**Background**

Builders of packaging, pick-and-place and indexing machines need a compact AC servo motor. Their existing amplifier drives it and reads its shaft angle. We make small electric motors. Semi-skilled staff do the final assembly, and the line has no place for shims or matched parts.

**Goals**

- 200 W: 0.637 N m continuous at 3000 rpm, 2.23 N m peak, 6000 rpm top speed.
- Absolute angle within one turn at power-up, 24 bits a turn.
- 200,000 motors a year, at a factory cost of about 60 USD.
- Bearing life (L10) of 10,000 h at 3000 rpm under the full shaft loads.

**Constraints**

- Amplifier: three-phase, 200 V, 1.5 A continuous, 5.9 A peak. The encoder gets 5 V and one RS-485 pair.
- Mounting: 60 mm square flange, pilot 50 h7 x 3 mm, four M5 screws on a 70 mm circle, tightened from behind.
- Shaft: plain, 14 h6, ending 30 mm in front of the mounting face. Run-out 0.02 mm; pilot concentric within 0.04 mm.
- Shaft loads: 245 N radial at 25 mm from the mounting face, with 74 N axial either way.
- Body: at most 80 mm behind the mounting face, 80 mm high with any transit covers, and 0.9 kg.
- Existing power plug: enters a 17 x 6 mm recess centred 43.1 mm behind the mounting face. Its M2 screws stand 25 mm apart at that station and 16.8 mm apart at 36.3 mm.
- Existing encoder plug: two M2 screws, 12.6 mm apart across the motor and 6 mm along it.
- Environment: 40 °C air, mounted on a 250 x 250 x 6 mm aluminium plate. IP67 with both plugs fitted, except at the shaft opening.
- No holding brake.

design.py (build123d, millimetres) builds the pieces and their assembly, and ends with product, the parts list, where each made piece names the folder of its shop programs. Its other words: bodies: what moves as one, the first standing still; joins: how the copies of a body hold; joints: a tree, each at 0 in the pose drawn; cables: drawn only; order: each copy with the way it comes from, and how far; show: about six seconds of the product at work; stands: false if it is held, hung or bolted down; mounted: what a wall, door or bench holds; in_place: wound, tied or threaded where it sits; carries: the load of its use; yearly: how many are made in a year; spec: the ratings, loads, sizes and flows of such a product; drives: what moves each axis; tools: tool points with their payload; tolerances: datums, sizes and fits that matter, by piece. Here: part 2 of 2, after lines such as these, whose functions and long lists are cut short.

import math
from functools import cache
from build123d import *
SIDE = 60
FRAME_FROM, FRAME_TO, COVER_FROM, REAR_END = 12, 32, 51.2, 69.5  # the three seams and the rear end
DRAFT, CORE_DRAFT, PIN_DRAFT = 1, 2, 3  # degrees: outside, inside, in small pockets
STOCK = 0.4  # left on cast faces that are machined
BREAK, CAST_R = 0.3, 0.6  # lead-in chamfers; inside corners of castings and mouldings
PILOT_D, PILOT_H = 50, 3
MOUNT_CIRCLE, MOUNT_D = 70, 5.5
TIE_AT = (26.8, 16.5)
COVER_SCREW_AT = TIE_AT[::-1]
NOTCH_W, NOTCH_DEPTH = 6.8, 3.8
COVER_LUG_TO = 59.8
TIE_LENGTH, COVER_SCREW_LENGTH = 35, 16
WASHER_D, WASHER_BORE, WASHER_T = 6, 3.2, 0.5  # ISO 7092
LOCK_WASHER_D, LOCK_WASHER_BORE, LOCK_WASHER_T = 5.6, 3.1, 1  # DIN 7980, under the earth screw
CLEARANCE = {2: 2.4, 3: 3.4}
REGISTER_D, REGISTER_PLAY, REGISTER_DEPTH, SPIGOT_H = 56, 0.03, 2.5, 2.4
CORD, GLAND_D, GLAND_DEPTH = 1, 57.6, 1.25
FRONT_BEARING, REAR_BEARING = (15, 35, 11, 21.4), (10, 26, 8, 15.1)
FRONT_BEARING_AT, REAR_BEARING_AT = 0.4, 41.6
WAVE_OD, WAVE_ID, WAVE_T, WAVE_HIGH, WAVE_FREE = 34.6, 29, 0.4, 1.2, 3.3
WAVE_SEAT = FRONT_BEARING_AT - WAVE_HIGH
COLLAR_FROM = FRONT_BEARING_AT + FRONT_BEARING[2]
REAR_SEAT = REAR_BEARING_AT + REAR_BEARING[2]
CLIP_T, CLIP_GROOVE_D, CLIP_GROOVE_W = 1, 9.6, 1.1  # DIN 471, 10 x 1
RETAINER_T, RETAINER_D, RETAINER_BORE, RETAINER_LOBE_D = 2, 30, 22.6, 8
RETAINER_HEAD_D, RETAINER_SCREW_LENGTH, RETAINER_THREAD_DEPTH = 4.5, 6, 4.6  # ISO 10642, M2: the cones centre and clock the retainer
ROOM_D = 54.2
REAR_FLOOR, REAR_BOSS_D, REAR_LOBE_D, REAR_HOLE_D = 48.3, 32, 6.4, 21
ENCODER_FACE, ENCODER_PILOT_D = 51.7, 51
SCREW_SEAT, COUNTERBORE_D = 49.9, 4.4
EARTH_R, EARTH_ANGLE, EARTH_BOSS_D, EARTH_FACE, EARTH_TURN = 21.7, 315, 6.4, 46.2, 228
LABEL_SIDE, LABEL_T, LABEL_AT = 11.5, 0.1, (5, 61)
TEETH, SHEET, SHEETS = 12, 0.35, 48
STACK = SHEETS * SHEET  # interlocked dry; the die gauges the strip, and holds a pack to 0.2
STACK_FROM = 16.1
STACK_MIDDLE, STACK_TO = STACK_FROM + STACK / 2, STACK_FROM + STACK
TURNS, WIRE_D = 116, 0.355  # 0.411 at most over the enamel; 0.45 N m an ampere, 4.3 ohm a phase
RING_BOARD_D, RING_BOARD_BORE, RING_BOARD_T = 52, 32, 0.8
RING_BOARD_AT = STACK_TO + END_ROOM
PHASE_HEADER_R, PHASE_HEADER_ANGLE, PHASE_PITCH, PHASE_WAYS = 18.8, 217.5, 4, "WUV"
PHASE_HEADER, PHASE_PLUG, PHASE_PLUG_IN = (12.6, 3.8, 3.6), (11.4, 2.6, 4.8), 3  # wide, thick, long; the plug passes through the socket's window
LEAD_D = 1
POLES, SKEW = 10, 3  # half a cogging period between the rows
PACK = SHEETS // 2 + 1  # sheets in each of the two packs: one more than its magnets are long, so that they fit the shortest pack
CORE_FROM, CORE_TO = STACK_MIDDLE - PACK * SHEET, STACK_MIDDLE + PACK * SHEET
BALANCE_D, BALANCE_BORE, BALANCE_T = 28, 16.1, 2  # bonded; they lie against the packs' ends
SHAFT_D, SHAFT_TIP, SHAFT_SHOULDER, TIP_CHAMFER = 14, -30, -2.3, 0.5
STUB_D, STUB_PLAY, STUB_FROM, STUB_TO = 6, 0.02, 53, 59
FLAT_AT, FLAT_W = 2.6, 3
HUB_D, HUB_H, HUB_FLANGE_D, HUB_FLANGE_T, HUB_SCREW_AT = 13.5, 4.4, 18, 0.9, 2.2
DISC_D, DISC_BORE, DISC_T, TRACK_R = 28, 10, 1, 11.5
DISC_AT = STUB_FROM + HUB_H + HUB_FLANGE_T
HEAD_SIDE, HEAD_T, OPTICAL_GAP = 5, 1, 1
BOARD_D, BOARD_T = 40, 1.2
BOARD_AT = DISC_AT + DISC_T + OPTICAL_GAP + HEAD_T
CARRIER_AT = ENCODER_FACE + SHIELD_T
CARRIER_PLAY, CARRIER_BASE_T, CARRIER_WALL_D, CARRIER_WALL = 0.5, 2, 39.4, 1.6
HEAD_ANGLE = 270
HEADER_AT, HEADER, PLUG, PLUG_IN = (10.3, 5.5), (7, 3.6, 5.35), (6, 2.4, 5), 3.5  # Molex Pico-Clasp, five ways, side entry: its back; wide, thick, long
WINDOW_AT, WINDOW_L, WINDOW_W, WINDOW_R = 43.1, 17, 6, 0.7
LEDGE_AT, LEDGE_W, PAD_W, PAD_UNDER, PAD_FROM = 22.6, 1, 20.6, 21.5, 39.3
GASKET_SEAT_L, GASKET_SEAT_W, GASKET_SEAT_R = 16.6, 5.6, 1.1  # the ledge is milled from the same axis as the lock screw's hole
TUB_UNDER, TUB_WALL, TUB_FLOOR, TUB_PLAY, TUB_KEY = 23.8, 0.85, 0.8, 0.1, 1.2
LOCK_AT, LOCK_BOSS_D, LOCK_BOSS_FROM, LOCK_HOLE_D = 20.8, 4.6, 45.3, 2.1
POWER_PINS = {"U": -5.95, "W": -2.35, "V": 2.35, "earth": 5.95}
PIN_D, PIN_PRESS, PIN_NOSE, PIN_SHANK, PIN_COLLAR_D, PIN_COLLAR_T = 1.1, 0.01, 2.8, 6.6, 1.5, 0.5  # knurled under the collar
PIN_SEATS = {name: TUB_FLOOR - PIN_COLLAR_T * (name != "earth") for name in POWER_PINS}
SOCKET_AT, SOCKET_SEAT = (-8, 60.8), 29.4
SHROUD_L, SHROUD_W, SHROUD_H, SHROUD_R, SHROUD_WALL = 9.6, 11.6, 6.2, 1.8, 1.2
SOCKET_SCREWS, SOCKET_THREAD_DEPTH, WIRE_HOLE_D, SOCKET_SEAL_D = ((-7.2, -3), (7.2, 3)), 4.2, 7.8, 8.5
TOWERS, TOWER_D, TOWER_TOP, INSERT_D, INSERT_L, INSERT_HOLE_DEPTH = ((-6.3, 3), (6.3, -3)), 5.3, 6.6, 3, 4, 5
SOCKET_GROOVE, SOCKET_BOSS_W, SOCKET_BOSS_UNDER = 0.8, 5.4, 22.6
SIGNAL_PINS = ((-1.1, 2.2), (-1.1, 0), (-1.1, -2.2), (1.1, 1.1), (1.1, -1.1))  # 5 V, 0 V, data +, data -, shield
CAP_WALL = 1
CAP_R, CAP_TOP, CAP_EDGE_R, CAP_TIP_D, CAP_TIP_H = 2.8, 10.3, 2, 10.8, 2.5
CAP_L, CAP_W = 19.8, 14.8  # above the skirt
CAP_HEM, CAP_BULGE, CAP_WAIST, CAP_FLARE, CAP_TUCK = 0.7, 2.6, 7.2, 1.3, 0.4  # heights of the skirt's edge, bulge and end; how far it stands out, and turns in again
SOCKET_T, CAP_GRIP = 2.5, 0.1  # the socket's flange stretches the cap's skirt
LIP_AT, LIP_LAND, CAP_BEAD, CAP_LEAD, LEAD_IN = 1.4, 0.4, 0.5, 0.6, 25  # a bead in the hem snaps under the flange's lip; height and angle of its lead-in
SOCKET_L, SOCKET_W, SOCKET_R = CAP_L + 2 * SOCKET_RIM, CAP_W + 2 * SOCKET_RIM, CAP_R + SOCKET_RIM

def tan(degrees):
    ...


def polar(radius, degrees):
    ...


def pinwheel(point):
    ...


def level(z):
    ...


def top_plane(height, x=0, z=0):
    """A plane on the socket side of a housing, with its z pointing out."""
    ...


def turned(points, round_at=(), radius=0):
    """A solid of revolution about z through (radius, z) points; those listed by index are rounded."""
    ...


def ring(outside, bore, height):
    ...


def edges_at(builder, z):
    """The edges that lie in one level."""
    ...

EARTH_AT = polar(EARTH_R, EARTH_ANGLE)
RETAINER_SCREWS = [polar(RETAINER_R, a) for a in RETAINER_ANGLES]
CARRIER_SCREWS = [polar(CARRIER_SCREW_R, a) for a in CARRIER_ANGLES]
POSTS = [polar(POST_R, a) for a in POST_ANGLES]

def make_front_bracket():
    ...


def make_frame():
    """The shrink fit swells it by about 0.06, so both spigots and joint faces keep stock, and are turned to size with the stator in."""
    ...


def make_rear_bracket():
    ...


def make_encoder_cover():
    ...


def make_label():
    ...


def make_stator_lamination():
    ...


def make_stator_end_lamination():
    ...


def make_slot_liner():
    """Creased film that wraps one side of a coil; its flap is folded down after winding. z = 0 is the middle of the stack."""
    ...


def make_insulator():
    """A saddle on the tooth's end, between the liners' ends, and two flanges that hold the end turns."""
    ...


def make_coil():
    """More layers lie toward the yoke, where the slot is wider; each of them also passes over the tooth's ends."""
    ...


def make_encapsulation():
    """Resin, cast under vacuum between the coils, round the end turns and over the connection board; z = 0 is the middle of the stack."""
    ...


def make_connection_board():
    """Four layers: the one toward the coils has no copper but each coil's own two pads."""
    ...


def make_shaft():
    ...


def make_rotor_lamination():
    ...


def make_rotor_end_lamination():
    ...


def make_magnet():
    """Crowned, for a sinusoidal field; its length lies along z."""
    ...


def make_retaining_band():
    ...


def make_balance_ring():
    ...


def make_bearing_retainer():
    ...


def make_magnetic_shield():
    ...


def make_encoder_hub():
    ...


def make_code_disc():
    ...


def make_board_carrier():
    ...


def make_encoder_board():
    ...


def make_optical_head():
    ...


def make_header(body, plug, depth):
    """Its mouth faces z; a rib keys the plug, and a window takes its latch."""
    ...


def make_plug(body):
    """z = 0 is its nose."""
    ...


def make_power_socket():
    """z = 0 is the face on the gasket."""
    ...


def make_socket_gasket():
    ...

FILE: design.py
def make_encoder_socket():
    """z = 0 is the face on the cover."""
    with BuildPart() as socket:
        # Flange: a foot, and above it the lip that the cap snaps over
        undercut = CAP_BEAD + CAP_GRIP
        with BuildSketch(level(LIP_AT)):
            RectangleRounded(SOCKET_L - 2 * undercut, SOCKET_W - 2 * undercut, SOCKET_R - undercut)
        extrude(amount=-LIP_AT, taper=DRAFT)
        with BuildSketch(level(LIP_AT)):
            RectangleRounded(SOCKET_L, SOCKET_W, SOCKET_R)
        extrude(amount=LIP_LAND)
        extrude(socket.faces().sort_by(Axis.Z)[-1], amount=SOCKET_T - LIP_AT - LIP_LAND, taper=LEAD_IN)
        with BuildSketch(level(SOCKET_T)):
            RectangleRounded(SHROUD_L, SHROUD_W, SHROUD_R)
        extrude(amount=SHROUD_H, taper=DRAFT)
        with BuildSketch(level(SOCKET_T)):
            with Locations(*TOWERS):
                Circle(TOWER_D / 2)
        extrude(amount=TOWER_TOP - SOCKET_T, taper=DRAFT)
        fillet(socket.faces().filter_by(Plane.XY).filter_by_position(Axis.Z, SOCKET_T, SOCKET_T + 0.1)[0].inner_wires()[0].edges(), CAST_R / 2)
        with Locations([(*p, TOWER_TOP) for p in TOWERS]):
            Cylinder(INSERT_D / 2, INSERT_HOLE_DEPTH, align=(Align.CENTER, Align.CENTER, Align.MAX), mode=Mode.SUBTRACT)
        with BuildSketch(level(SOCKET_T + SHROUD_H)) as mouth:
            Rectangle(SHROUD_L - 2 * SHROUD_WALL, SHROUD_W - 2 * SHROUD_WALL)
            chamfer(mouth.vertices().group_by(Axis.X)[-1], 1.6)  # keys the plug
        extrude(amount=-SHROUD_H, taper=DRAFT, mode=Mode.SUBTRACT)
        fillet(edges_at(socket, SOCKET_T).filter_by(lambda e: abs(e.center().X) < SHROUD_L / 2 - 1.1 and abs(e.center().Y) < SHROUD_W / 2 - 1), CAST_R / 2)
        # Pilot and O-ring groove
        with BuildSketch():
            Circle(WIRE_HOLE_D / 2 - 0.05)
        extrude(amount=-1, taper=PIN_DRAFT)
        add(ring(SOCKET_SEAL_D + 2.4 * CORD, SOCKET_SEAL_D - 0.2, SOCKET_GROOVE), mode=Mode.SUBTRACT)
        with Locations(SIGNAL_PINS):
            Hole((PIN_D - PIN_PRESS) / 2)
        with Locations(*SOCKET_SCREWS):
            Hole(CLEARANCE[2] / 2 - 0.1)
    return socket.part


# Half section of a contact pin; z = 0 is the underside of its collar
PIN_PROFILE = [(0, -PIN_SHANK), (PIN_D / 2 - 0.15, -PIN_SHANK), (PIN_D / 2, 0.3 - PIN_SHANK), (PIN_D / 2, 0), (PIN_COLLAR_D / 2, 0), (PIN_COLLAR_D / 2, PIN_COLLAR_T),
               (PIN_D / 2, PIN_COLLAR_T), (PIN_D / 2, PIN_COLLAR_T + PIN_NOSE - 0.4), (PIN_D / 2 - 0.25, PIN_COLLAR_T + PIN_NOSE), (0, PIN_COLLAR_T + PIN_NOSE)]


def make_contact_pin():
    with BuildPart() as pin:
        add(turned(PIN_PROFILE))
    return pin.part


def cap_body(wall):
    """The cap's outside, or with a wall its room."""
    top, edge, r = CAP_TOP - wall, CAP_EDGE_R - wall, CAP_R - wall
    x, y = CAP_L / 2 - CAP_R, CAP_W / 2 - CAP_R
    bulge, bead = r + CAP_FLARE, r + CAP_FLARE - CAP_BEAD
    hem = bead + CAP_LEAD * tan(LEAD_IN) if wall else bulge - CAP_TUCK
    with BuildSketch(Plane.XZ.offset(-y).shift_origin((x, y, 0)), mode=Mode.PRIVATE) as side:
        with BuildLine():
            Spline((bulge, CAP_BULGE), (r + 0.05, CAP_WAIST), (r, top - edge), tangents=((-0.03, 1), (-0.06, 1), (-0.03, 1)))
            RadiusArc((r, top - edge), (r - edge, top), -edge)
            Polyline((r - edge, top), (0, top), (0, CAP_HEM), (hem, CAP_HEM))
            if wall:
                Polyline((hem, CAP_HEM), (bead, CAP_HEM + CAP_LEAD), (bead, LIP_AT), (bulge, LIP_AT), (bulge, CAP_BULGE))
            else:
                TangentArc((bulge, CAP_BULGE), (hem, CAP_HEM), tangent=(-0.03, -1))
        make_face()
    corner = Axis((x, y, 0), (0, 0, 1))
    with BuildPart(mode=Mode.PRIVATE) as body:
        with Locations((0, 0, CAP_HEM)):
            Box(x, y, top - CAP_HEM, align=Align.MIN)
        extrude(side.sketch, amount=y, dir=(0, -1, 0))
        revolve(side.sketch, corner, 90)
        extrude(side.sketch.rotate(corner, 90), amount=x, dir=(-1, 0, 0))
        mirror(about=Plane.XZ)
        mirror(about=Plane.YZ)
        with BuildSketch(Plane.XZ):  # the soft tip that it is pulled off by
            with BuildLine():
                Spline((0, top + CAP_TIP_H), (CAP_TIP_D / 4, top + 0.6 * CAP_TIP_H), (CAP_TIP_D / 2, top), tangents=((1, 0), (1, -0.2)))
                Polyline((CAP_TIP_D / 2, top), (0, top), (0, top + CAP_TIP_H))
            make_face()
        revolve(axis=Axis.Z)
    return body.part


def make_protective_cap():
    with BuildPart() as cap:
        add(cap_body(0))
        add(cap_body(CAP_WALL), mode=Mode.SUBTRACT)
    return cap.part


# ---------------------------------------------------------------- standard parts


def make_inner_ring(bore, outside, width, shoulder):
    with BuildPart() as inner:
        add(ring(shoulder, bore, width))
        chamfer(inner.edges().filter_by(GeomType.CIRCLE).group_by(SortBy.RADIUS)[0], 0.4)
    return inner.part


def make_outer_ring(bore, outside, width, shoulder):
    """With its two shields."""
    gap, land, rim = shoulder / 2 + 0.1, outside / 2 - (outside - bore) / 6.5, outside / 2
    with BuildPart() as outer:
        add(turned([(gap, 0.9), (gap + 0.6, 0.9), (gap + 1, 0.3), (land, 0.3), (land, 0), (rim - 0.4, 0), (rim, 0.4), (rim, width / 2), (gap, width / 2)]))
        mirror(about=level(width / 2))
    return outer.part


def make_wave_washer():
    def wave(radius):
        rise = (WAVE_HIGH - WAVE_T) / 2
        return Edge.make_spline([(*polar(radius, a), rise + rise * math.cos(math.radians(3 * a))) for a in range(0, 360, 10)], periodic=True)

    with BuildPart() as washer:
        extrude(Face.make_surface_from_curves(wave(WAVE_ID / 2), wave(WAVE_OD / 2)), amount=WAVE_T, dir=(0, 0, 1))
    return washer.part


def make_circlip():
    inner, back, lug, lug_w, gap, eye = CLIP_GROOVE_D / 2, 1.8, 3.3, 3, 2.4, 1.5
    across = (gap + lug_w) / 2
    with BuildPart() as clip:
        with BuildSketch() as flat:
            with Locations((0, 0.2 * back)):
                Circle(inner + 0.8 * back)
            with Locations((-across, -0.6 * inner), (across, -0.6 * inner)):
                Rectangle(lug_w, inner + lug, align=(Align.CENTER, Align.MAX))
            Circle(inner + lug, mode=Mode.INTERSECT)
            Circle(inner, mode=Mode.SUBTRACT)
            Rectangle(gap, inner + 2 * lug, align=(Align.CENTER, Align.MAX), mode=Mode.SUBTRACT)
            fillet(flat.vertices(), 0.15 * back)
            down = math.sqrt((inner + lug - eye) ** 2 - across**2)
            with Locations((-across, -down), (across, -down)):
                Circle(eye / 2, mode=Mode.SUBTRACT)
        extrude(amount=CLIP_T)
    return clip.part


def make_cap_screw(d, length):
    """ISO 4762."""
    head, key = {2: (3.8, 1.5), 3: (5.5, 2.5)}[d]
    with BuildPart() as screw:
        add(turned([(0, -length), (0.38 * d, -length), (d / 2, 0.12 * d - length), (d / 2, 0), (head / 2, 0), (head / 2, 0.9 * d), (head / 2 - 0.09 * d, d), (0, d)]))
        with BuildSketch(level(d)):
            RegularPolygon(key / 2, 6, major_radius=False)
        extrude(amount=-0.55 * d, mode=Mode.SUBTRACT)
    return screw.part


def make_button_screw(length):
    """ISO 7380, M3."""
    with BuildPart() as screw:
        with BuildSketch(Plane.XZ):
            with BuildLine():
                Polyline((1.3, 1.65), (0, 1.65), (0, -length), (1.15, -length), (1.5, 0.35 - length), (1.5, 0), (2.85, 0), (2.85, 0.4))
                RadiusArc((2.85, 0.4), (1.3, 1.65), -3.5)
            make_face()
        revolve(axis=Axis.Z)
        with BuildSketch(level(1.65)):
            RegularPolygon(1, 6, major_radius=False)
        extrude(amount=-1.1, mode=Mode.SUBTRACT)
    return screw.part


def make_countersunk_screw(length):
    """ISO 10642, M2."""
    with BuildPart() as screw:
        add(turned([(0, -length), (0.8, -length), (1, 0.2 - length), (1, 1 - RETAINER_HEAD_D / 2), (RETAINER_HEAD_D / 2, 0), (0, 0)]))
        with BuildSketch():
            RegularPolygon(0.65, 6, major_radius=False)
        extrude(amount=-0.75, mode=Mode.SUBTRACT)
    return screw.part


def make_insert():
    """Heat-set, M2."""
    with BuildPart() as insert:
        with Locations((0, 0, -INSERT_L)):
            add(ring(INSERT_D, 2, INSERT_L))
    return insert.part


def make_set_screw():
    """ISO 4026, M2.5 x 4."""
    with BuildPart() as screw:
        add(turned([(0, -4), (0.8, -4), (1.25, -3.55), (1.25, 0), (0, 0)]))
        with BuildSketch():
            RegularPolygon(0.65, 6, major_radius=False)
        extrude(amount=-1.5, mode=Mode.SUBTRACT)
    return screw.part


def cross_head_screw(profile):
    with BuildPart() as screw:
        add(turned(profile))
        with BuildSketch(level(profile[-1][1])):
            Rectangle(2.2, 0.5)
            Rectangle(0.5, 2.2)
        extrude(amount=-1, mode=Mode.SUBTRACT)
    return screw.part


def make_tapping_screw():
    """2.2 x 6.5, pan head."""
    return cross_head_screw([(0, -6.5), (0.2, -6.5), (1.1, -4.75), (1.1, 0), (2.1, 0), (2.1, 1.05), (1.4, 1.83), (0, 1.83)])


def make_lock_screw():
    """ISO 7045, M2 x 8."""
    return cross_head_screw([(0, -8), (0.75, -8), (1, -7.75), (1, 0), (2, 0), (2, 0.7), (1.2, 1.6), (0, 1.6)])


def make_washer():
    with BuildPart() as washer:
        add(ring(WASHER_D, WASHER_BORE, WASHER_T))
    return washer.part


def make_lock_washer():
    """DIN 7980, M3, pressed flat."""
    with BuildPart() as washer:
        add(ring(LOCK_WASHER_D, LOCK_WASHER_BORE, LOCK_WASHER_T))
        with Locations(Location((LOCK_WASHER_D / 2, 0, LOCK_WASHER_T / 2), (30, 0, 0))):
            Box(LOCK_WASHER_D / 2, 0.2, 4 * LOCK_WASHER_T, mode=Mode.SUBTRACT)
    return washer.part


def make_o_ring(bore):
    with BuildPart() as seal:
        Torus((bore + CORD) / 2, CORD / 2)
    return seal.part


TAG_T, TAG_EYE_AT = 0.3, 10.5


def make_earth_tag():
    with BuildPart() as tag:
        with BuildSketch():
            Circle(2.75)
            SlotCenterPoint((TAG_EYE_AT / 2, 0), (TAG_EYE_AT, 0), 3)
            Circle(1.6, mode=Mode.SUBTRACT)
            with Locations((TAG_EYE_AT, 0)):
                Circle(0.7, mode=Mode.SUBTRACT)
        extrude(amount=TAG_T)
    return tag.part


# ---------------------------------------------------------------- assembly

MOTOR = Plane(origin=(0, 0, SIDE / 2), x_dir=(0, 1, 0), z_dir=(1, 0, 0)).location  # the pieces' z lies along the product's x
TOOTH_ANGLES = [k * 360 / TEETH for k in range(TEETH)]
MAGNET_PLACES = [(STACK_FROM + row * STACK / 2, k * 360 / POLES + (row - 0.5) * SKEW) for row in (0, 1) for k in range(POLES)]
POWER = MOTOR * top_plane(TUB_UNDER, z=WINDOW_AT).location
SIGNAL = MOTOR * top_plane(SOCKET_SEAT, *SOCKET_AT).location
HARNESS = Plane(origin=(*HEADER_AT, BOARD_AT + BOARD_T + HEADER[1] / 2), x_dir=(0, 1, 0), z_dir=(1, 0, 0)).location
PHASES = Location((*polar(PHASE_HEADER_R, PHASE_HEADER_ANGLE), RING_BOARD_AT + RING_BOARD_T), (0, 0, PHASE_HEADER_ANGLE - 90))


def on_axis(z, turn=0, at=(0, 0)):
    return MOTOR * Location((*at, z), (0, 0, turn))


def facing_front(z, turn=0, at=(0, 0)):
    return on_axis(z, turn, at) * Location((0, 0, 0), (0, 180, 0))


if __name__ == "__main__":
    stator_lamination, stator_end, rotor_lamination, rotor_end = make_stator_lamination(), make_stator_end_lamination(), make_rotor_lamination(), make_rotor_end_lamination()
    liner, insulator, coil, magnet, insert = make_slot_liner(), make_insulator(), make_coil(), make_magnet(), make_insert()
    rotor_packs = on_axis(CORE_FROM), facing_front(CORE_TO)
    balance_ring, pin, washer, o_ring, tapping_screw = make_balance_ring(), make_contact_pin(), make_washer(), make_o_ring(REGISTER_D), make_tapping_screw()
    tie_screw, cover_screw, retainer_screw, small_screw = make_cap_screw(3, TIE_LENGTH), make_button_screw(COVER_SCREW_LENGTH), make_countersunk_screw(RETAINER_SCREW_LENGTH), make_cap_screw(2, 6)
    label_place = Plane(origin=((LABEL_AT[1] - COVER_FROM + STOCK) * tan(DRAFT) - SIDE / 2, *LABEL_AT), x_dir=(0, 1, 0), z_dir=(-1, 0, tan(DRAFT))).location
    assembly = Compound(children=[
        on_axis(0) * make_front_bracket(),  # Front bracket-1
        on_axis(0) * make_frame(),  # Frame-1
        on_axis(0) * make_rear_bracket(),  # Rear bracket-1
        on_axis(0) * make_encoder_cover(),  # Encoder cover-1
        MOTOR * label_place * make_label(),  # Label-1
        *[on_axis(z) * o_ring for z in (FRAME_FROM - GLAND_DEPTH / 2, FRAME_TO + GLAND_DEPTH / 2, COVER_FROM + GLAND_DEPTH / 2)],  # Housing O-ring
        *[facing_front(NOTCH_DEPTH, at=p) * washer for p in pinwheel(TIE_AT)],  # Captive washer
        *[facing_front(NOTCH_DEPTH - WASHER_T, at=p) * tie_screw for p in pinwheel(TIE_AT)],  # Tie screw
        *[on_axis(COVER_LUG_TO, at=p) * cover_screw for p in pinwheel(COVER_SCREW_AT)],  # Cover screw
        *[on_axis(STACK_FROM + k * SHEET, a) * stator_lamination for a in TOOTH_ANGLES for k in range(SHEETS - 1)],  # Stator lamination
        *[on_axis(STACK_TO - SHEET, a) * stator_end for a in TOOTH_ANGLES],  # Stator end lamination
        *[place(STACK_MIDDLE, a) * liner for a in TOOTH_ANGLES for place in (on_axis, facing_front)],  # Slot liner
        *[facing_front(STACK_FROM, a) * insulator for a in TOOTH_ANGLES],  # Insulator
        *[on_axis(STACK_TO, a) * insulator for a in TOOTH_ANGLES],  # Insulator
        *[on_axis(STACK_MIDDLE, a) * coil for a in TOOTH_ANGLES],  # Stator coil
        on_axis(RING_BOARD_AT) * make_connection_board(),  # Connection board-1
        MOTOR * PHASES * make_header(PHASE_HEADER, PHASE_PLUG, PHASE_PLUG_IN),  # Phase header-1
        MOTOR * PHASES * Location((0, 0, PHASE_HEADER[2] - PHASE_PLUG_IN)) * make_plug(PHASE_PLUG),  # Phase plug-1
        on_axis(STACK_MIDDLE) * make_encapsulation(),  # Encapsulation-1
        on_axis(0) * make_shaft(),  # Shaft-1
        *[pack * Location((0, 0, k * SHEET)) * rotor_lamination for pack in rotor_packs for k in range(PACK - 1)],  # Rotor lamination
        *[pack * Location((0, 0, (PACK - 1) * SHEET)) * rotor_end for pack in rotor_packs],  # Rotor end lamination
        *[on_axis(z, a) * magnet for z, a in MAGNET_PLACES],  # Rotor magnet
        on_axis(STACK_FROM) * make_retaining_band(),  # Retaining band-1
        *[on_axis(z) * balance_ring for z in (CORE_FROM - BALANCE_T, CORE_TO)],  # Balance ring
        on_axis(FRONT_BEARING_AT) * make_inner_ring(*FRONT_BEARING),  # Front bearing inner ring-1
        on_axis(FRONT_BEARING_AT) * make_outer_ring(*FRONT_BEARING),  # Front bearing outer ring-1
        on_axis(WAVE_SEAT) * make_wave_washer(),  # Wave washer-1
        on_axis(REAR_BEARING_AT) * make_inner_ring(*REAR_BEARING),  # Rear bearing inner ring-1
        on_axis(REAR_BEARING_AT) * make_outer_ring(*REAR_BEARING),  # Rear bearing outer ring-1
        on_axis(REAR_SEAT) * make_circlip(),  # Circlip-1
        on_axis(REAR_BEARING_AT - RETAINER_T) * make_bearing_retainer(),  # Bearing retainer-1
        *[facing_front(REAR_BEARING_AT - RETAINER_T, at=p) * retainer_screw for p in RETAINER_SCREWS],  # Retainer screw
        on_axis(ENCODER_FACE) * make_magnetic_shield(),  # Magnetic shield-1
        on_axis(STUB_FROM) * make_encoder_hub(),  # Encoder hub-1
        MOTOR * top_plane(FLAT_AT + 4, z=STUB_FROM + HUB_SCREW_AT).location * make_set_screw(),  # Hub set screw-1
        on_axis(DISC_AT) * make_code_disc(),  # Encoder disc-1
        on_axis(CARRIER_AT) * make_board_carrier(),  # Board carrier-1
        *[on_axis(CARRIER_AT + CARRIER_BASE_T, at=p) * small_screw for p in CARRIER_SCREWS],  # Carrier screw
        on_axis(BOARD_AT) * make_encoder_board(),  # Encoder board-1
        *[on_axis(BOARD_AT + BOARD_T, at=p) * tapping_screw for p in POSTS],  # Board screw
        on_axis(BOARD_AT - HEAD_T, at=polar(TRACK_R, HEAD_ANGLE)) * make_optical_head(),  # Optical head-1
        MOTOR * HARNESS * make_header(HEADER, PLUG, PLUG_IN),  # Board header-1
        MOTOR * HARNESS * Location((0, 0, HEADER[2] - PLUG_IN)) * make_plug(PLUG),  # Harness plug-1
        POWER * Location((0, 0, LEDGE_AT - TUB_UNDER)) * make_socket_gasket(),  # Socket gasket-1
        POWER * make_power_socket(),  # Power socket-1
        *[POWER * Location((x, 0, PIN_SEATS[name])) * pin for name, x in POWER_PINS.items()],  # Contact pin
        on_axis(SCREW_SEAT, at=(0, LOCK_AT)) * make_lock_screw(),  # Lock screw-1
        facing_front(EARTH_FACE, EARTH_TURN - 180, EARTH_AT) * make_earth_tag(),  # Earth tag-1
        facing_front(EARTH_FACE - TAG_T, at=EARTH_AT) * make_lock_washer(),  # Lock washer-1
        facing_front(EARTH_FACE - TAG_T - LOCK_WASHER_T, at=EARTH_AT) * make_cap_screw(3, 6),  # Earth screw-1
        SIGNAL * Location((0, 0, SOCKET_GROOVE / 2)) * make_o_ring(SOCKET_SEAL_D),  # Socket O-ring-1
        SIGNAL * make_encoder_socket(),  # Encoder socket-1
        *[SIGNAL * Location((*p, SOCKET_T)) * pin for p in SIGNAL_PINS],  # Contact pin
        *[SIGNAL * Location((*p, TOWER_TOP)) * insert for p in TOWERS],  # Plug insert
        *[SIGNAL * Location((*p, SOCKET_T)) * small_screw for p in SOCKET_SCREWS],  # Socket screw
        SIGNAL * make_protective_cap(),  # Protective cap-1
    ])


def copies(piece, first, last):
    return [f"{piece}-{n}" for n in range(first, last + 1)]


def point(x, y, z):
    """A point of the housings' frame, in the product's."""
    return [z, x, y + SIDE / 2]


def way(x, y, z):
    return [z, x, y]


def made(folder, material, finish, **more):
    return {"folder": folder, "material": material, "finish": finish, **more}


def put(names, side, travel):
    return {"put": [names] if isinstance(names, str) else names, "from": side, "travel": travel}


FRONT, REAR, TOP = [-1, 0, 0], [1, 0, 0], [0, 0, 1]
STACKS = [[*copies("Stator lamination", k * (SHEETS - 1) + 1, (k + 1) * (SHEETS - 1)), f"Stator end lamination-{k + 1}"] for k in range(TEETH)]
ROTOR_PACKS = [[*copies("Rotor lamination", k * (PACK - 1) + 1, (k + 1) * (PACK - 1)), f"Rotor end lamination-{k + 1}"] for k in range(2)]
ROTOR_STACK, MAGNETS = ROTOR_PACKS[0] + ROTOR_PACKS[1], copies("Rotor magnet", 1, 2 * POLES)
COILS, POWER_CONTACTS, SIGNAL_CONTACTS = copies("Stator coil", 1, TEETH), copies("Contact pin", 1, 4), copies("Contact pin", 5, 9)
PAINT = "#2e292b paint"


def pack(name, sheets, side):
    """The die does this: it presses each blank onto the one before, and the line handles whole packs only."""
    return {"group": name, "steps": [{"put": sheets[-1:]}, *[put(sheet, side, 2) for sheet in sheets[-2::-1]]]}


def segment(k):
    return {"group": f"segment {k + 1}", "steps": [
        {"put": [f"@stator pack {k + 1}"]},
        *[put(f"Slot liner-{2 * k + n}", way(*polar(side, TOOTH_ANGLES[k]), 0), 6) for n, side in ((1, 1), (2, -1))],
        put(f"Insulator-{k + 1}", FRONT, 12), put(f"Insulator-{k + 1 + TEETH}", REAR, 12), {"put": [f"Stator coil-{k + 1}"], "in_place": "wound"}]}


def cable(d, finish, *stations):
    """stations: (place, heading) in the housings' frame."""
    return {"d": d, "finish": finish, "through": [["housing", point(*at), way(*heading)] for at, heading in stations]}


def round_axis(radius, start, end, z_start, z_end):
    """Stations along an arc about the shaft."""
    steps = math.ceil(abs(end - start) / 30)
    angles = [start + (end - start) * k / steps for k in range(steps + 1)]
    return [((*polar(radius, a), z_start + (z_end - z_start) * k / steps), (*polar(1, a + math.copysign(90, end - start)), 0)) for k, a in enumerate(angles)]


def arc_angle(length, radius):
    return math.degrees(length / radius)


BEND, SIGNAL_D = 3.2, 0.6  # bend radius in diameters; the encoder's wires
TAIL_Y = {name: TUB_UNDER + seat - PIN_SHANK + 0.4 for name, seat in PIN_SEATS.items()}  # where the leads are soldered to the power pins
LANES = {"V": -1.5, "U": 0, "W": 1.5}  # the leads of the inner pins pass in front of the outer pin and behind it
LANE_R = 23.2
TAG_EYE = Vector(*EARTH_AT, EARTH_FACE - TAG_T) + Vector(polar(TAG_EYE_AT, EARTH_TURN))


def phase_lead(phase, finish):
    """It lies along the wall, and so reaches the stator's header while the stator is still held 30 short of the bracket."""
    x, y, lane, bend = POWER_PINS[phase], TAIL_Y[phase], LANES[phase], BEND * LEAD_D
    mouth = (PHASES * Location(((PHASE_WAYS.index(phase) - 1) * PHASE_PITCH, 0, PHASE_HEADER[2] - PHASE_PLUG_IN + PHASE_PLUG[2]))).position
    angle = math.degrees(math.atan2(mouth.Y, mouth.X)) % 360
    heading = Vector(polar(1, angle + 120))
    crest = mouth - heading * bend + Vector(0, 0, bend)
    from_pin = [(at, (-1, 0, 0)) for at in ((x, y, WINDOW_AT + 0.6 * lane), (x - 3.4, y, WINDOW_AT + lane), (-10, y, WINDOW_AT + lane))]
    return cable(LEAD_D, finish, *from_pin, *round_axis(LANE_R + lane, 150, angle - 30, WINDOW_AT + lane + 1.5, crest.Z), (crest, heading), (mouth, (0, 0, -1)))


def earth_lead():
    radius, eye = ROOM_D / 2 - 1.6, math.degrees(math.atan2(TAG_EYE.Y, TAG_EYE.X))
    return cable(LEAD_D, "green plastic", *[((x, TAIL_Y["earth"], WINDOW_AT), (1, 0, 0)) for x in (POWER_PINS["earth"], 12.5)],
                 *round_axis(radius, 40, eye + arc_angle(3.5, radius), WINDOW_AT, TAG_EYE.Z - 3.5), (TAG_EYE, (0, 0, 1)))


def signal_wire(n, finish):
    """It goes the long way round the carrier, so that the cover can be laid aside while the plug is pulled."""
    x, z = SOCKET_AT[0] + SIGNAL_PINS[n][0], SOCKET_AT[1] - SIGNAL_PINS[n][1]
    y, plug_z, lane, bend = HEADER_AT[1] + 2 - n, HARNESS.position.Z, 24.4 - 0.8 * n, 3.5 * SIGNAL_D
    first, last = math.degrees(math.acos(x / lane)), math.degrees(math.asin((y - bend) / lane))
    drop = [((x, height, z), (0, -1, 0)) for height in (SOCKET_SEAT + SOCKET_T - PIN_SHANK + 0.6, polar(lane, first)[1] + 0.75 * bend)]
    return cable(SIGNAL_D, finish, *drop, *round_axis(lane, first + arc_angle(0.75 * bend, lane), 360 + last, z, plug_z),
                 *[((to, y, plug_z), (-1, 0, 0)) for to in (polar(lane, last)[0] - bend, HEADER_AT[0] + HEADER[2] - PLUG_IN + PLUG[2])])


def bought(name, material, finish, grams, **more):
    return {"bought": name, "material": material, "finish": finish, "grams": grams, **more}


def screw(name, finish="zinc steel"):
    return {"bought": name, "finish": finish}


product = {
    "name": "AC servo motor, 60 mm flange, 200 W",
    "yearly": 200000,
    "pieces": {
        "Front bracket": made("front_bracket", "aluminium A380", "aluminium", inside=PAINT),
        "Frame": made("frame", "aluminium 6063-T6", PAINT),
        "Rear bracket": made("rear_bracket", "aluminium A380", PAINT),
        "Encoder cover": made("encoder_cover", "aluminium A380", PAINT),
        "Label": made("label", "PET", "white plastic"),
        "Stator lamination": made("stator_lamination", "electrical steel M270-35A", "steel"),
        "Stator end lamination": made("stator_end_lamination", "electrical steel M270-35A", "steel"),
        "Slot liner": made("slot_liner", "PET", "white plastic"),
        "Insulator": made("insulator", "PPS-GF40", "#d9cfb4 plastic"),
        "Connection board": made("connection_board", "FR4", "green plastic"),
        "Shaft": made("shaft", "steel C45", "bright steel"),
        "Rotor lamination": made("rotor_lamination", "electrical steel M270-35A", "steel"),
        "Rotor end lamination": made("rotor_end_lamination", "electrical steel M270-35A", "steel"),
        "Balance ring": made("balance_ring", "brass C260", "brass"),
        "Bearing retainer": made("bearing_retainer", "structural steel S355", "zinc steel"),
        "Magnetic shield": made("magnetic_shield", "steel DC01", "zinc steel"),
        "Encoder hub": made("encoder_hub", "brass C360", "brass"),
        "Board carrier": made("board_carrier", "PPS-GF40", "#d9cfb4 plastic"),
        "Encoder board": made("encoder_board", "FR4", "green plastic"),
        "Power socket": made("power_socket", "PBT-GF30 V0", "black plastic"),
        "Socket gasket": made("socket_gasket", "rubber NBR", "black rubber"),
        "Encoder socket": made("encoder_socket", "PBT-GF30 V0", "black plastic"),
        "Contact pin": made("contact_pin", "brass C260", "gold"),
        "Protective cap": made("protective_cap", "TPE", "#1b1718 plastic"),  # 70 Shore A
        "Stator coil": bought(f"enamelled copper winding wire {WIRE_D} mm, grade 2, 155 C, {TURNS} turns", "copper", "copper", 5.7),
        "Encapsulation": bought("heat-conducting epoxy potting resin, 155 C", "epoxy resin", "#6b4a22 plastic", 10),
        "Rotor magnet": bought("sintered NdFeB arc magnet N50SH, crowned, 7.5 x 3 x 8.4, nickel plated", "NdFeB", "nickel", 1.2),
        "Retaining band": bought("glass-fibre banding tape with epoxy, 0.15 thick", "glass fibre", "#c9c08a plastic", 0.5),
        # Ordered as 6202 ZZ C3 and 6000 ZZ C3: the k6 seats and the warm rotor take up a normal clearance
        "Front bearing inner ring": {"bought": "BEARING 6202", "clearance": "C3", "finish": "bright steel"},
        "Front bearing outer ring": {"bought": "BEARING 6202", "clearance": "C3", "finish": "bright steel"},
        "Rear bearing inner ring": {"bought": "BEARING 6000", "clearance": "C3", "finish": "bright steel"},
        "Rear bearing outer ring": {"bought": "BEARING 6000", "clearance": "C3", "finish": "bright steel"},
        "Wave washer": bought(f"wave spring washer for bearing 6202, {WAVE_OD} x {WAVE_ID} x {WAVE_T}, 60 N, free height {WAVE_FREE}", "spring steel", "bright steel", 0.9, flexible=True),
        "Circlip": bought("shaft circlip DIN 471 10 x 1, groove 9.6 x 1.1", "spring steel", "blackened spring steel", 0.43),
        "Encoder disc": bought("glass code disc 28 x 10 x 1 with reflecting chrome tracks: 1024 sine lines and a 10-bit absolute code", "glass", "chrome", 1.3),
        "Optical head": bought("reflective absolute optical encoder chip with LED and interpolator, 24 bits a turn on SPI, 0.3 of misalignment allowed, 3.3 V 40 mA, 125 C", "epoxy resin", "black plastic", 0.05),
        "Board header": bought("keyed wire-to-board connector Molex Pico-Clasp 202396-0507, 5 ways, 1 mm pitch, 50 V 1 A, 105 C", "PA6", "white plastic", 0.15),
        "Harness plug": bought("keyed and latched crimp plug Molex Pico-Clasp, 5 ways, 50 V 1 A, 105 C", "PBT-GF30", "white plastic", 0.08),
        "Phase header": bought("keyed surface-mount wire-to-board connector, 3 ways, 4 mm pitch, 300 V 6 A, 130 C", "PA6", "white plastic", 0.25),
        "Phase plug": bought("keyed and latched crimp plug, 3 ways, 4 mm pitch, 300 V 6 A, 130 C", "PA6", "white plastic", 0.25),
        "Plug insert": {"bought": f"INSERT M2x{INSERT_L}", "finish": "brass"},
        "Earth tag": bought("solder tag M3, straight", "brass, tinned", "tinned", 0.1),
        "Housing O-ring": {"bought": f"ORING {REGISTER_D}x{CORD}", "material": "rubber NBR"},
        "Socket O-ring": {"bought": f"ORING {SOCKET_SEAL_D}x{CORD}", "material": "rubber NBR"},
        "Captive washer": bought("washer ISO 7092 M3, 3.2 x 6 x 0.5, captive on its screw", "steel", "zinc steel", 0.08),
        "Lock washer": bought("spring lock washer M3, DIN 7980, square section, 3.1 x 5.6 x 1", "zinc steel", "zinc steel", 0.1),
        # The machine screws are pre-coated with thread lock, but for the earth screw
        "Tie screw": screw(f"ISO4762 M3x{TIE_LENGTH}", "blackened steel"),
        "Cover screw": screw(f"ISO7380 M3x{COVER_SCREW_LENGTH}", "blackened steel"),
        "Retainer screw": screw(f"ISO10642 M2x{RETAINER_SCREW_LENGTH}"),
        "Carrier screw": screw("ISO4762 M2x6"),
        "Socket screw": screw("ISO4762 M2x6"),
        "Lock screw": screw("ISO7045 M2x8"),

        "Earth screw": screw("ISO4762 M3x6"),
        "Hub set screw": screw("ISO4026 M2.5x4", "blackened steel"),
        "Board screw": screw("TAPPING 2.2x6.5"),
    },
    "bodies": {
        "housing": ["Front bracket-1"],
        "rotor": ["Shaft-1", *ROTOR_STACK, *MAGNETS, "Retaining band-1", "Balance ring-1", "Balance ring-2", "Front bearing inner ring-1", "Rear bearing inner ring-1", "Circlip-1",
                  "Encoder hub-1", "Hub set screw-1", "Encoder disc-1"],
    },
    "joins": [
        *[[a, b, "press"] for stack in (*STACKS, *ROTOR_PACKS) for a, b in zip(stack, stack[1:])],  # peg in pit
        # The frame is shrunk onto the closed ring of twelve packs, which carries the torque; the resin bonds them as well
        *[[name, "Encapsulation-1", "glue"] for name in (*(stack[0] for stack in STACKS), *COILS, "Connection board-1", "Frame-1")],
        *[[name, "Connection board-1", "solder"] for name in (*COILS, "Phase header-1")],
        ["Phase plug-1", "Phase header-1", "snap"],
        *[[name, "Shaft-1", "press"] for name in ROTOR_STACK],  # with retaining compound
        *[[f"{end} bearing inner ring-1", "Shaft-1", "press"] for end in ("Front", "Rear")],
        *[[name, "Shaft-1", "glue"] for name in copies("Balance ring", 1, 2)],
        *[[name, ROTOR_PACKS[n // POLES][PACK // 2], "glue"] for n, name in enumerate(MAGNETS)],
        *[["Retaining band-1", name, "tie"] for name in MAGNETS],  # wound wet and cured
        ["Circlip-1", "Shaft-1", "snap"],
        ["Encoder disc-1", "Encoder hub-1", "glue"],
        ["Optical head-1", "Encoder board-1", "solder"],
        ["Board header-1", "Encoder board-1", "solder"],
        ["Harness plug-1", "Board header-1", "snap"],
        *[[pin, "Power socket-1", "press"] for pin in POWER_CONTACTS],
        *[[pin, "Encoder socket-1", "press"] for pin in SIGNAL_CONTACTS],
        *[[name, "Encoder socket-1", "press"] for name in copies("Plug insert", 1, 2)],  # set hot
        ["Protective cap-1", "Encoder socket-1", "snap"],  # pulled off before use
        ["Label-1", "Encoder cover-1", "glue"],
    ],
    "joints": [{"name": "shaft", "type": "hinge", "on": "housing", "moves": "rotor", "at": point(0, 0, 0), "axis": FRONT}],
    "drives": [{"joint": "shaft", "by": ["Stator coil-1", "Rotor magnet-1"], "rated": 0.637, "peak": 2.23, "speed": 36000, "brake": False}],
    "tools": [{"on": "Shaft-1", "at": point(0, 0, -25), "payload_kg": 25}],
    # Motor: three phases of 200 V from the amplifier, 1.5 A rated and 5.9 A at peak, by pins U, V and W of the power socket and three 0.2 mm2 leads (ETFE, 600 V)
    #   to a keyed plug on the connection board, which joins four coils to a phase and the phases to a star. The fourth pin earths the rear bracket at a screw of its own.
    # Encoder: 5 V, 0.1 A from the amplifier, one RS-485 pair and the shield, by the encoder socket and five wires to the board's header;
    #   the board makes 3.3 V for its controller, optical head, line driver, memory and temperature sensor.
    #   The head reads the angle within a turn at standstill, so the poles are known at power-up; this version counts no turns while it is off, and has no battery.
    # The joints at the pins are sleeved; the sleeves aren't drawn
    # This version has no brake. Driver, fuses, overload protection and safe torque off are in the amplifier.
    "cables": [
        phase_lead("U", "red plastic"), phase_lead("V", "white plastic"), phase_lead("W", "blue plastic"), earth_lead(),
        *[signal_wire(n, f"{colour} plastic") for n, colour in enumerate(("red", "black", "blue", "white", "grey"))],
    ],
    "order": [
        *[pack(f"stator pack {k + 1}", sheets, FRONT) for k, sheets in enumerate(STACKS)],
        pack("front rotor pack", ROTOR_PACKS[0], FRONT), pack("rear rotor pack", ROTOR_PACKS[1], REAR),
        *[segment(k) for k in range(TEETH)],
        {"group": "connection board", "steps": [{"put": ["Connection board-1"]}, put("Phase header-1", REAR, 4)]},
        {"group": "stator", "steps": [
            {"put": ["@segment 1"]}, *[put(f"@segment {k + 1}", REAR, 26) for k in range(1, TEETH)], put("@connection board", REAR, 5),
            put("Frame-1", FRONT, 26), {"put": ["Encapsulation-1"], "in_place": "poured"},
            put("Housing O-ring-1", FRONT, 5), put("Housing O-ring-2", REAR, 12)]},
        {"group": "rotor", "steps": [
            {"put": ["Shaft-1"]}, *[put(name, REAR, 46) for name in ("Balance ring-1", "@front rotor pack", "@rear rotor pack", "Balance ring-2")],
            *[put(name, way(*polar(1, 90 + a), 0), 6) for name, (z, a) in zip(MAGNETS, MAGNET_PLACES)], {"put": ["Retaining band-1"], "in_place": "wound"},
            put(["Front bearing inner ring-1", "Front bearing outer ring-1"], FRONT, 44)]},
        # The power socket gets its four leads, with their plug and tag, on the bench
        {"group": "power socket", "steps": [{"put": ["Power socket-1"]}, put(POWER_CONTACTS, TOP, 12)]},
        *[{"group": f"tie screw {n}", "steps": [{"put": [f"Tie screw-{n}"]}, put(f"Captive washer-{n}", REAR, TIE_LENGTH + 2)]} for n in range(1, 5)],
        {"group": "encoder board", "steps": [{"put": ["Encoder board-1"]}, put("Optical head-1", FRONT, 4), put("Board header-1", REAR, 4)]},
        {"group": "encoder socket", "steps": [{"put": ["Encoder socket-1"]}, put(copies("Plug insert", 1, 2), TOP, 8), put(SIGNAL_CONTACTS, TOP, 14), put("Socket O-ring-1", [0, 0, -1], 7)]},
        {"group": "cover", "steps": [{"put": ["Encoder cover-1"]}, put("@encoder socket", TOP, 8), put(copies("Socket screw", 1, 2), TOP, 14)]},
        # Bearing, retainer, socket and earth go into the rear bracket while it is open
        {"put": ["Rear bracket-1"]}, put(["Rear bearing inner ring-1", "Rear bearing outer ring-1"], FRONT, 19), put("Bearing retainer-1", FRONT, 11), put(copies("Retainer screw", 1, 3), FRONT, 15),
        put("Socket gasket-1", TOP, 9), put("@power socket", TOP, 14), put("Lock screw-1", REAR, 13),
        put("Earth tag-1", FRONT, 16), put("Lock washer-1", FRONT, 16), put("Earth screw-1", FRONT, 22),
        # The phase plug goes onto the stator just before the stator is set down
        {"group": "plugged stator", "steps": [{"put": ["@stator"]}, put("Phase plug-1", REAR, 6)]}, put("@plugged stator", FRONT, 30),
        # A guide leads the rotor through the stator, and a sleeve backs the rear bearing's inner ring from the encoder's side as the shaft is pressed in
        put("@rotor", FRONT, 52), put("Circlip-1", REAR, 11), put("Wave washer-1", FRONT, 33), put("Front bracket-1", FRONT, 44),
        *[put(f"@tie screw {n}", FRONT, 42) for n in range(1, 5)],
        # The disc is centred optically on the locked hub, and bonded there
        put("Magnetic shield-1", REAR, 9), put("Encoder hub-1", REAR, 9), put("Hub set screw-1", TOP, 8), put("Encoder disc-1", REAR, 4),
        put("Board carrier-1", REAR, 11), put(copies("Carrier screw", 1, 3), REAR, 14), put("@encoder board", REAR, 5), put(copies("Board screw", 1, 3), REAR, 10),
        put("Housing O-ring-3", REAR, 15), put("Harness plug-1", way(1, 0, 0), 5), put("@cover", REAR, 17),
        put(copies("Cover screw", 1, 4), REAR, 26), put("Protective cap-1", TOP, 11), put("Label-1", [0, -1, 0], 4),
    ],
    "show": [{"move": {"shaft": 90}, "seconds": 0.6}, {"move": {"shaft": 180}, "seconds": 0.6}, {"move": {"shaft": 270}, "seconds": 0.6},
             {"move": {"shaft": 1440}, "seconds": 2.2, "steady": True}, {"move": {"shaft": 0}, "seconds": 2}],
    "mounted": ["Front bracket-1"],
    "stands": False,
    "carries": [{"on": ["Shaft-1"], "newtons": 245}],
    # Output end 14 h6, running true within 0.02 to the k6 bearing seats; pilot 50 h7, concentric within 0.04
    "tolerances": {
        "Shaft": {"general": "ISO 2768-mK",
                  "features": [{"at": [0, SHAFT_D / 2, SHAFT_TIP / 2], "size": [-0.006, 0.005], "position": 0.02, "ra": 0.8},
                               {"at": [0, FRONT_BEARING[0] / 2, COLLAR_FROM / 2], "size": [-0.009, 0], "ra": 0.4},
                               {"at": [0, REAR_BEARING[0] / 2, (REAR_BEARING_AT + REAR_SEAT) / 2], "size": [-0.009, 0], "position": 0.01, "ra": 0.4}]},
        "Front bracket": {"general": "ISO 2768-mK", "features": [{"at": [0, PILOT_D / 2, -PILOT_H / 2], "size": [-0.015, 0.01], "position": 0.04, "ra": 1.6}]},
        # The gasket's seat and the lock screw's hole set the squeeze under the power socket
        "Rear bracket": {"features": [{"at": [0, LEDGE_AT, WINDOW_AT - (GASKET_SEAT_W - LEDGE_W) / 2], "place": 0.05}, {"at": [0, LOCK_AT, REAR_FLOOR], "position": 0.1}]},
    },
    # IP67 holds with both plugs fitted, and not at the shaft opening; the 200 W are at the shaft
    "spec": {
        "size": [REAR_END - SHAFT_TIP, SIDE, None], "grams": 800, "volts": 200, "watts": 200, "ip": 67, "rpm": 6000, "ambient": 40,
        "mates": [["Front bracket-1", f"PCD {MOUNT_CIRCLE}"]],
        "loads": [{"on": "Shaft-1", "newtons": 245, "way": [0, 0, -1], "at": point(0, 0, -25)}, {"on": "Shaft-1", "newtons": 74, "way": FRONT, "at": point(0, 0, SHAFT_TIP)},
                  {"joint": "shaft", "newton_metres": 2.23}],
    },
}
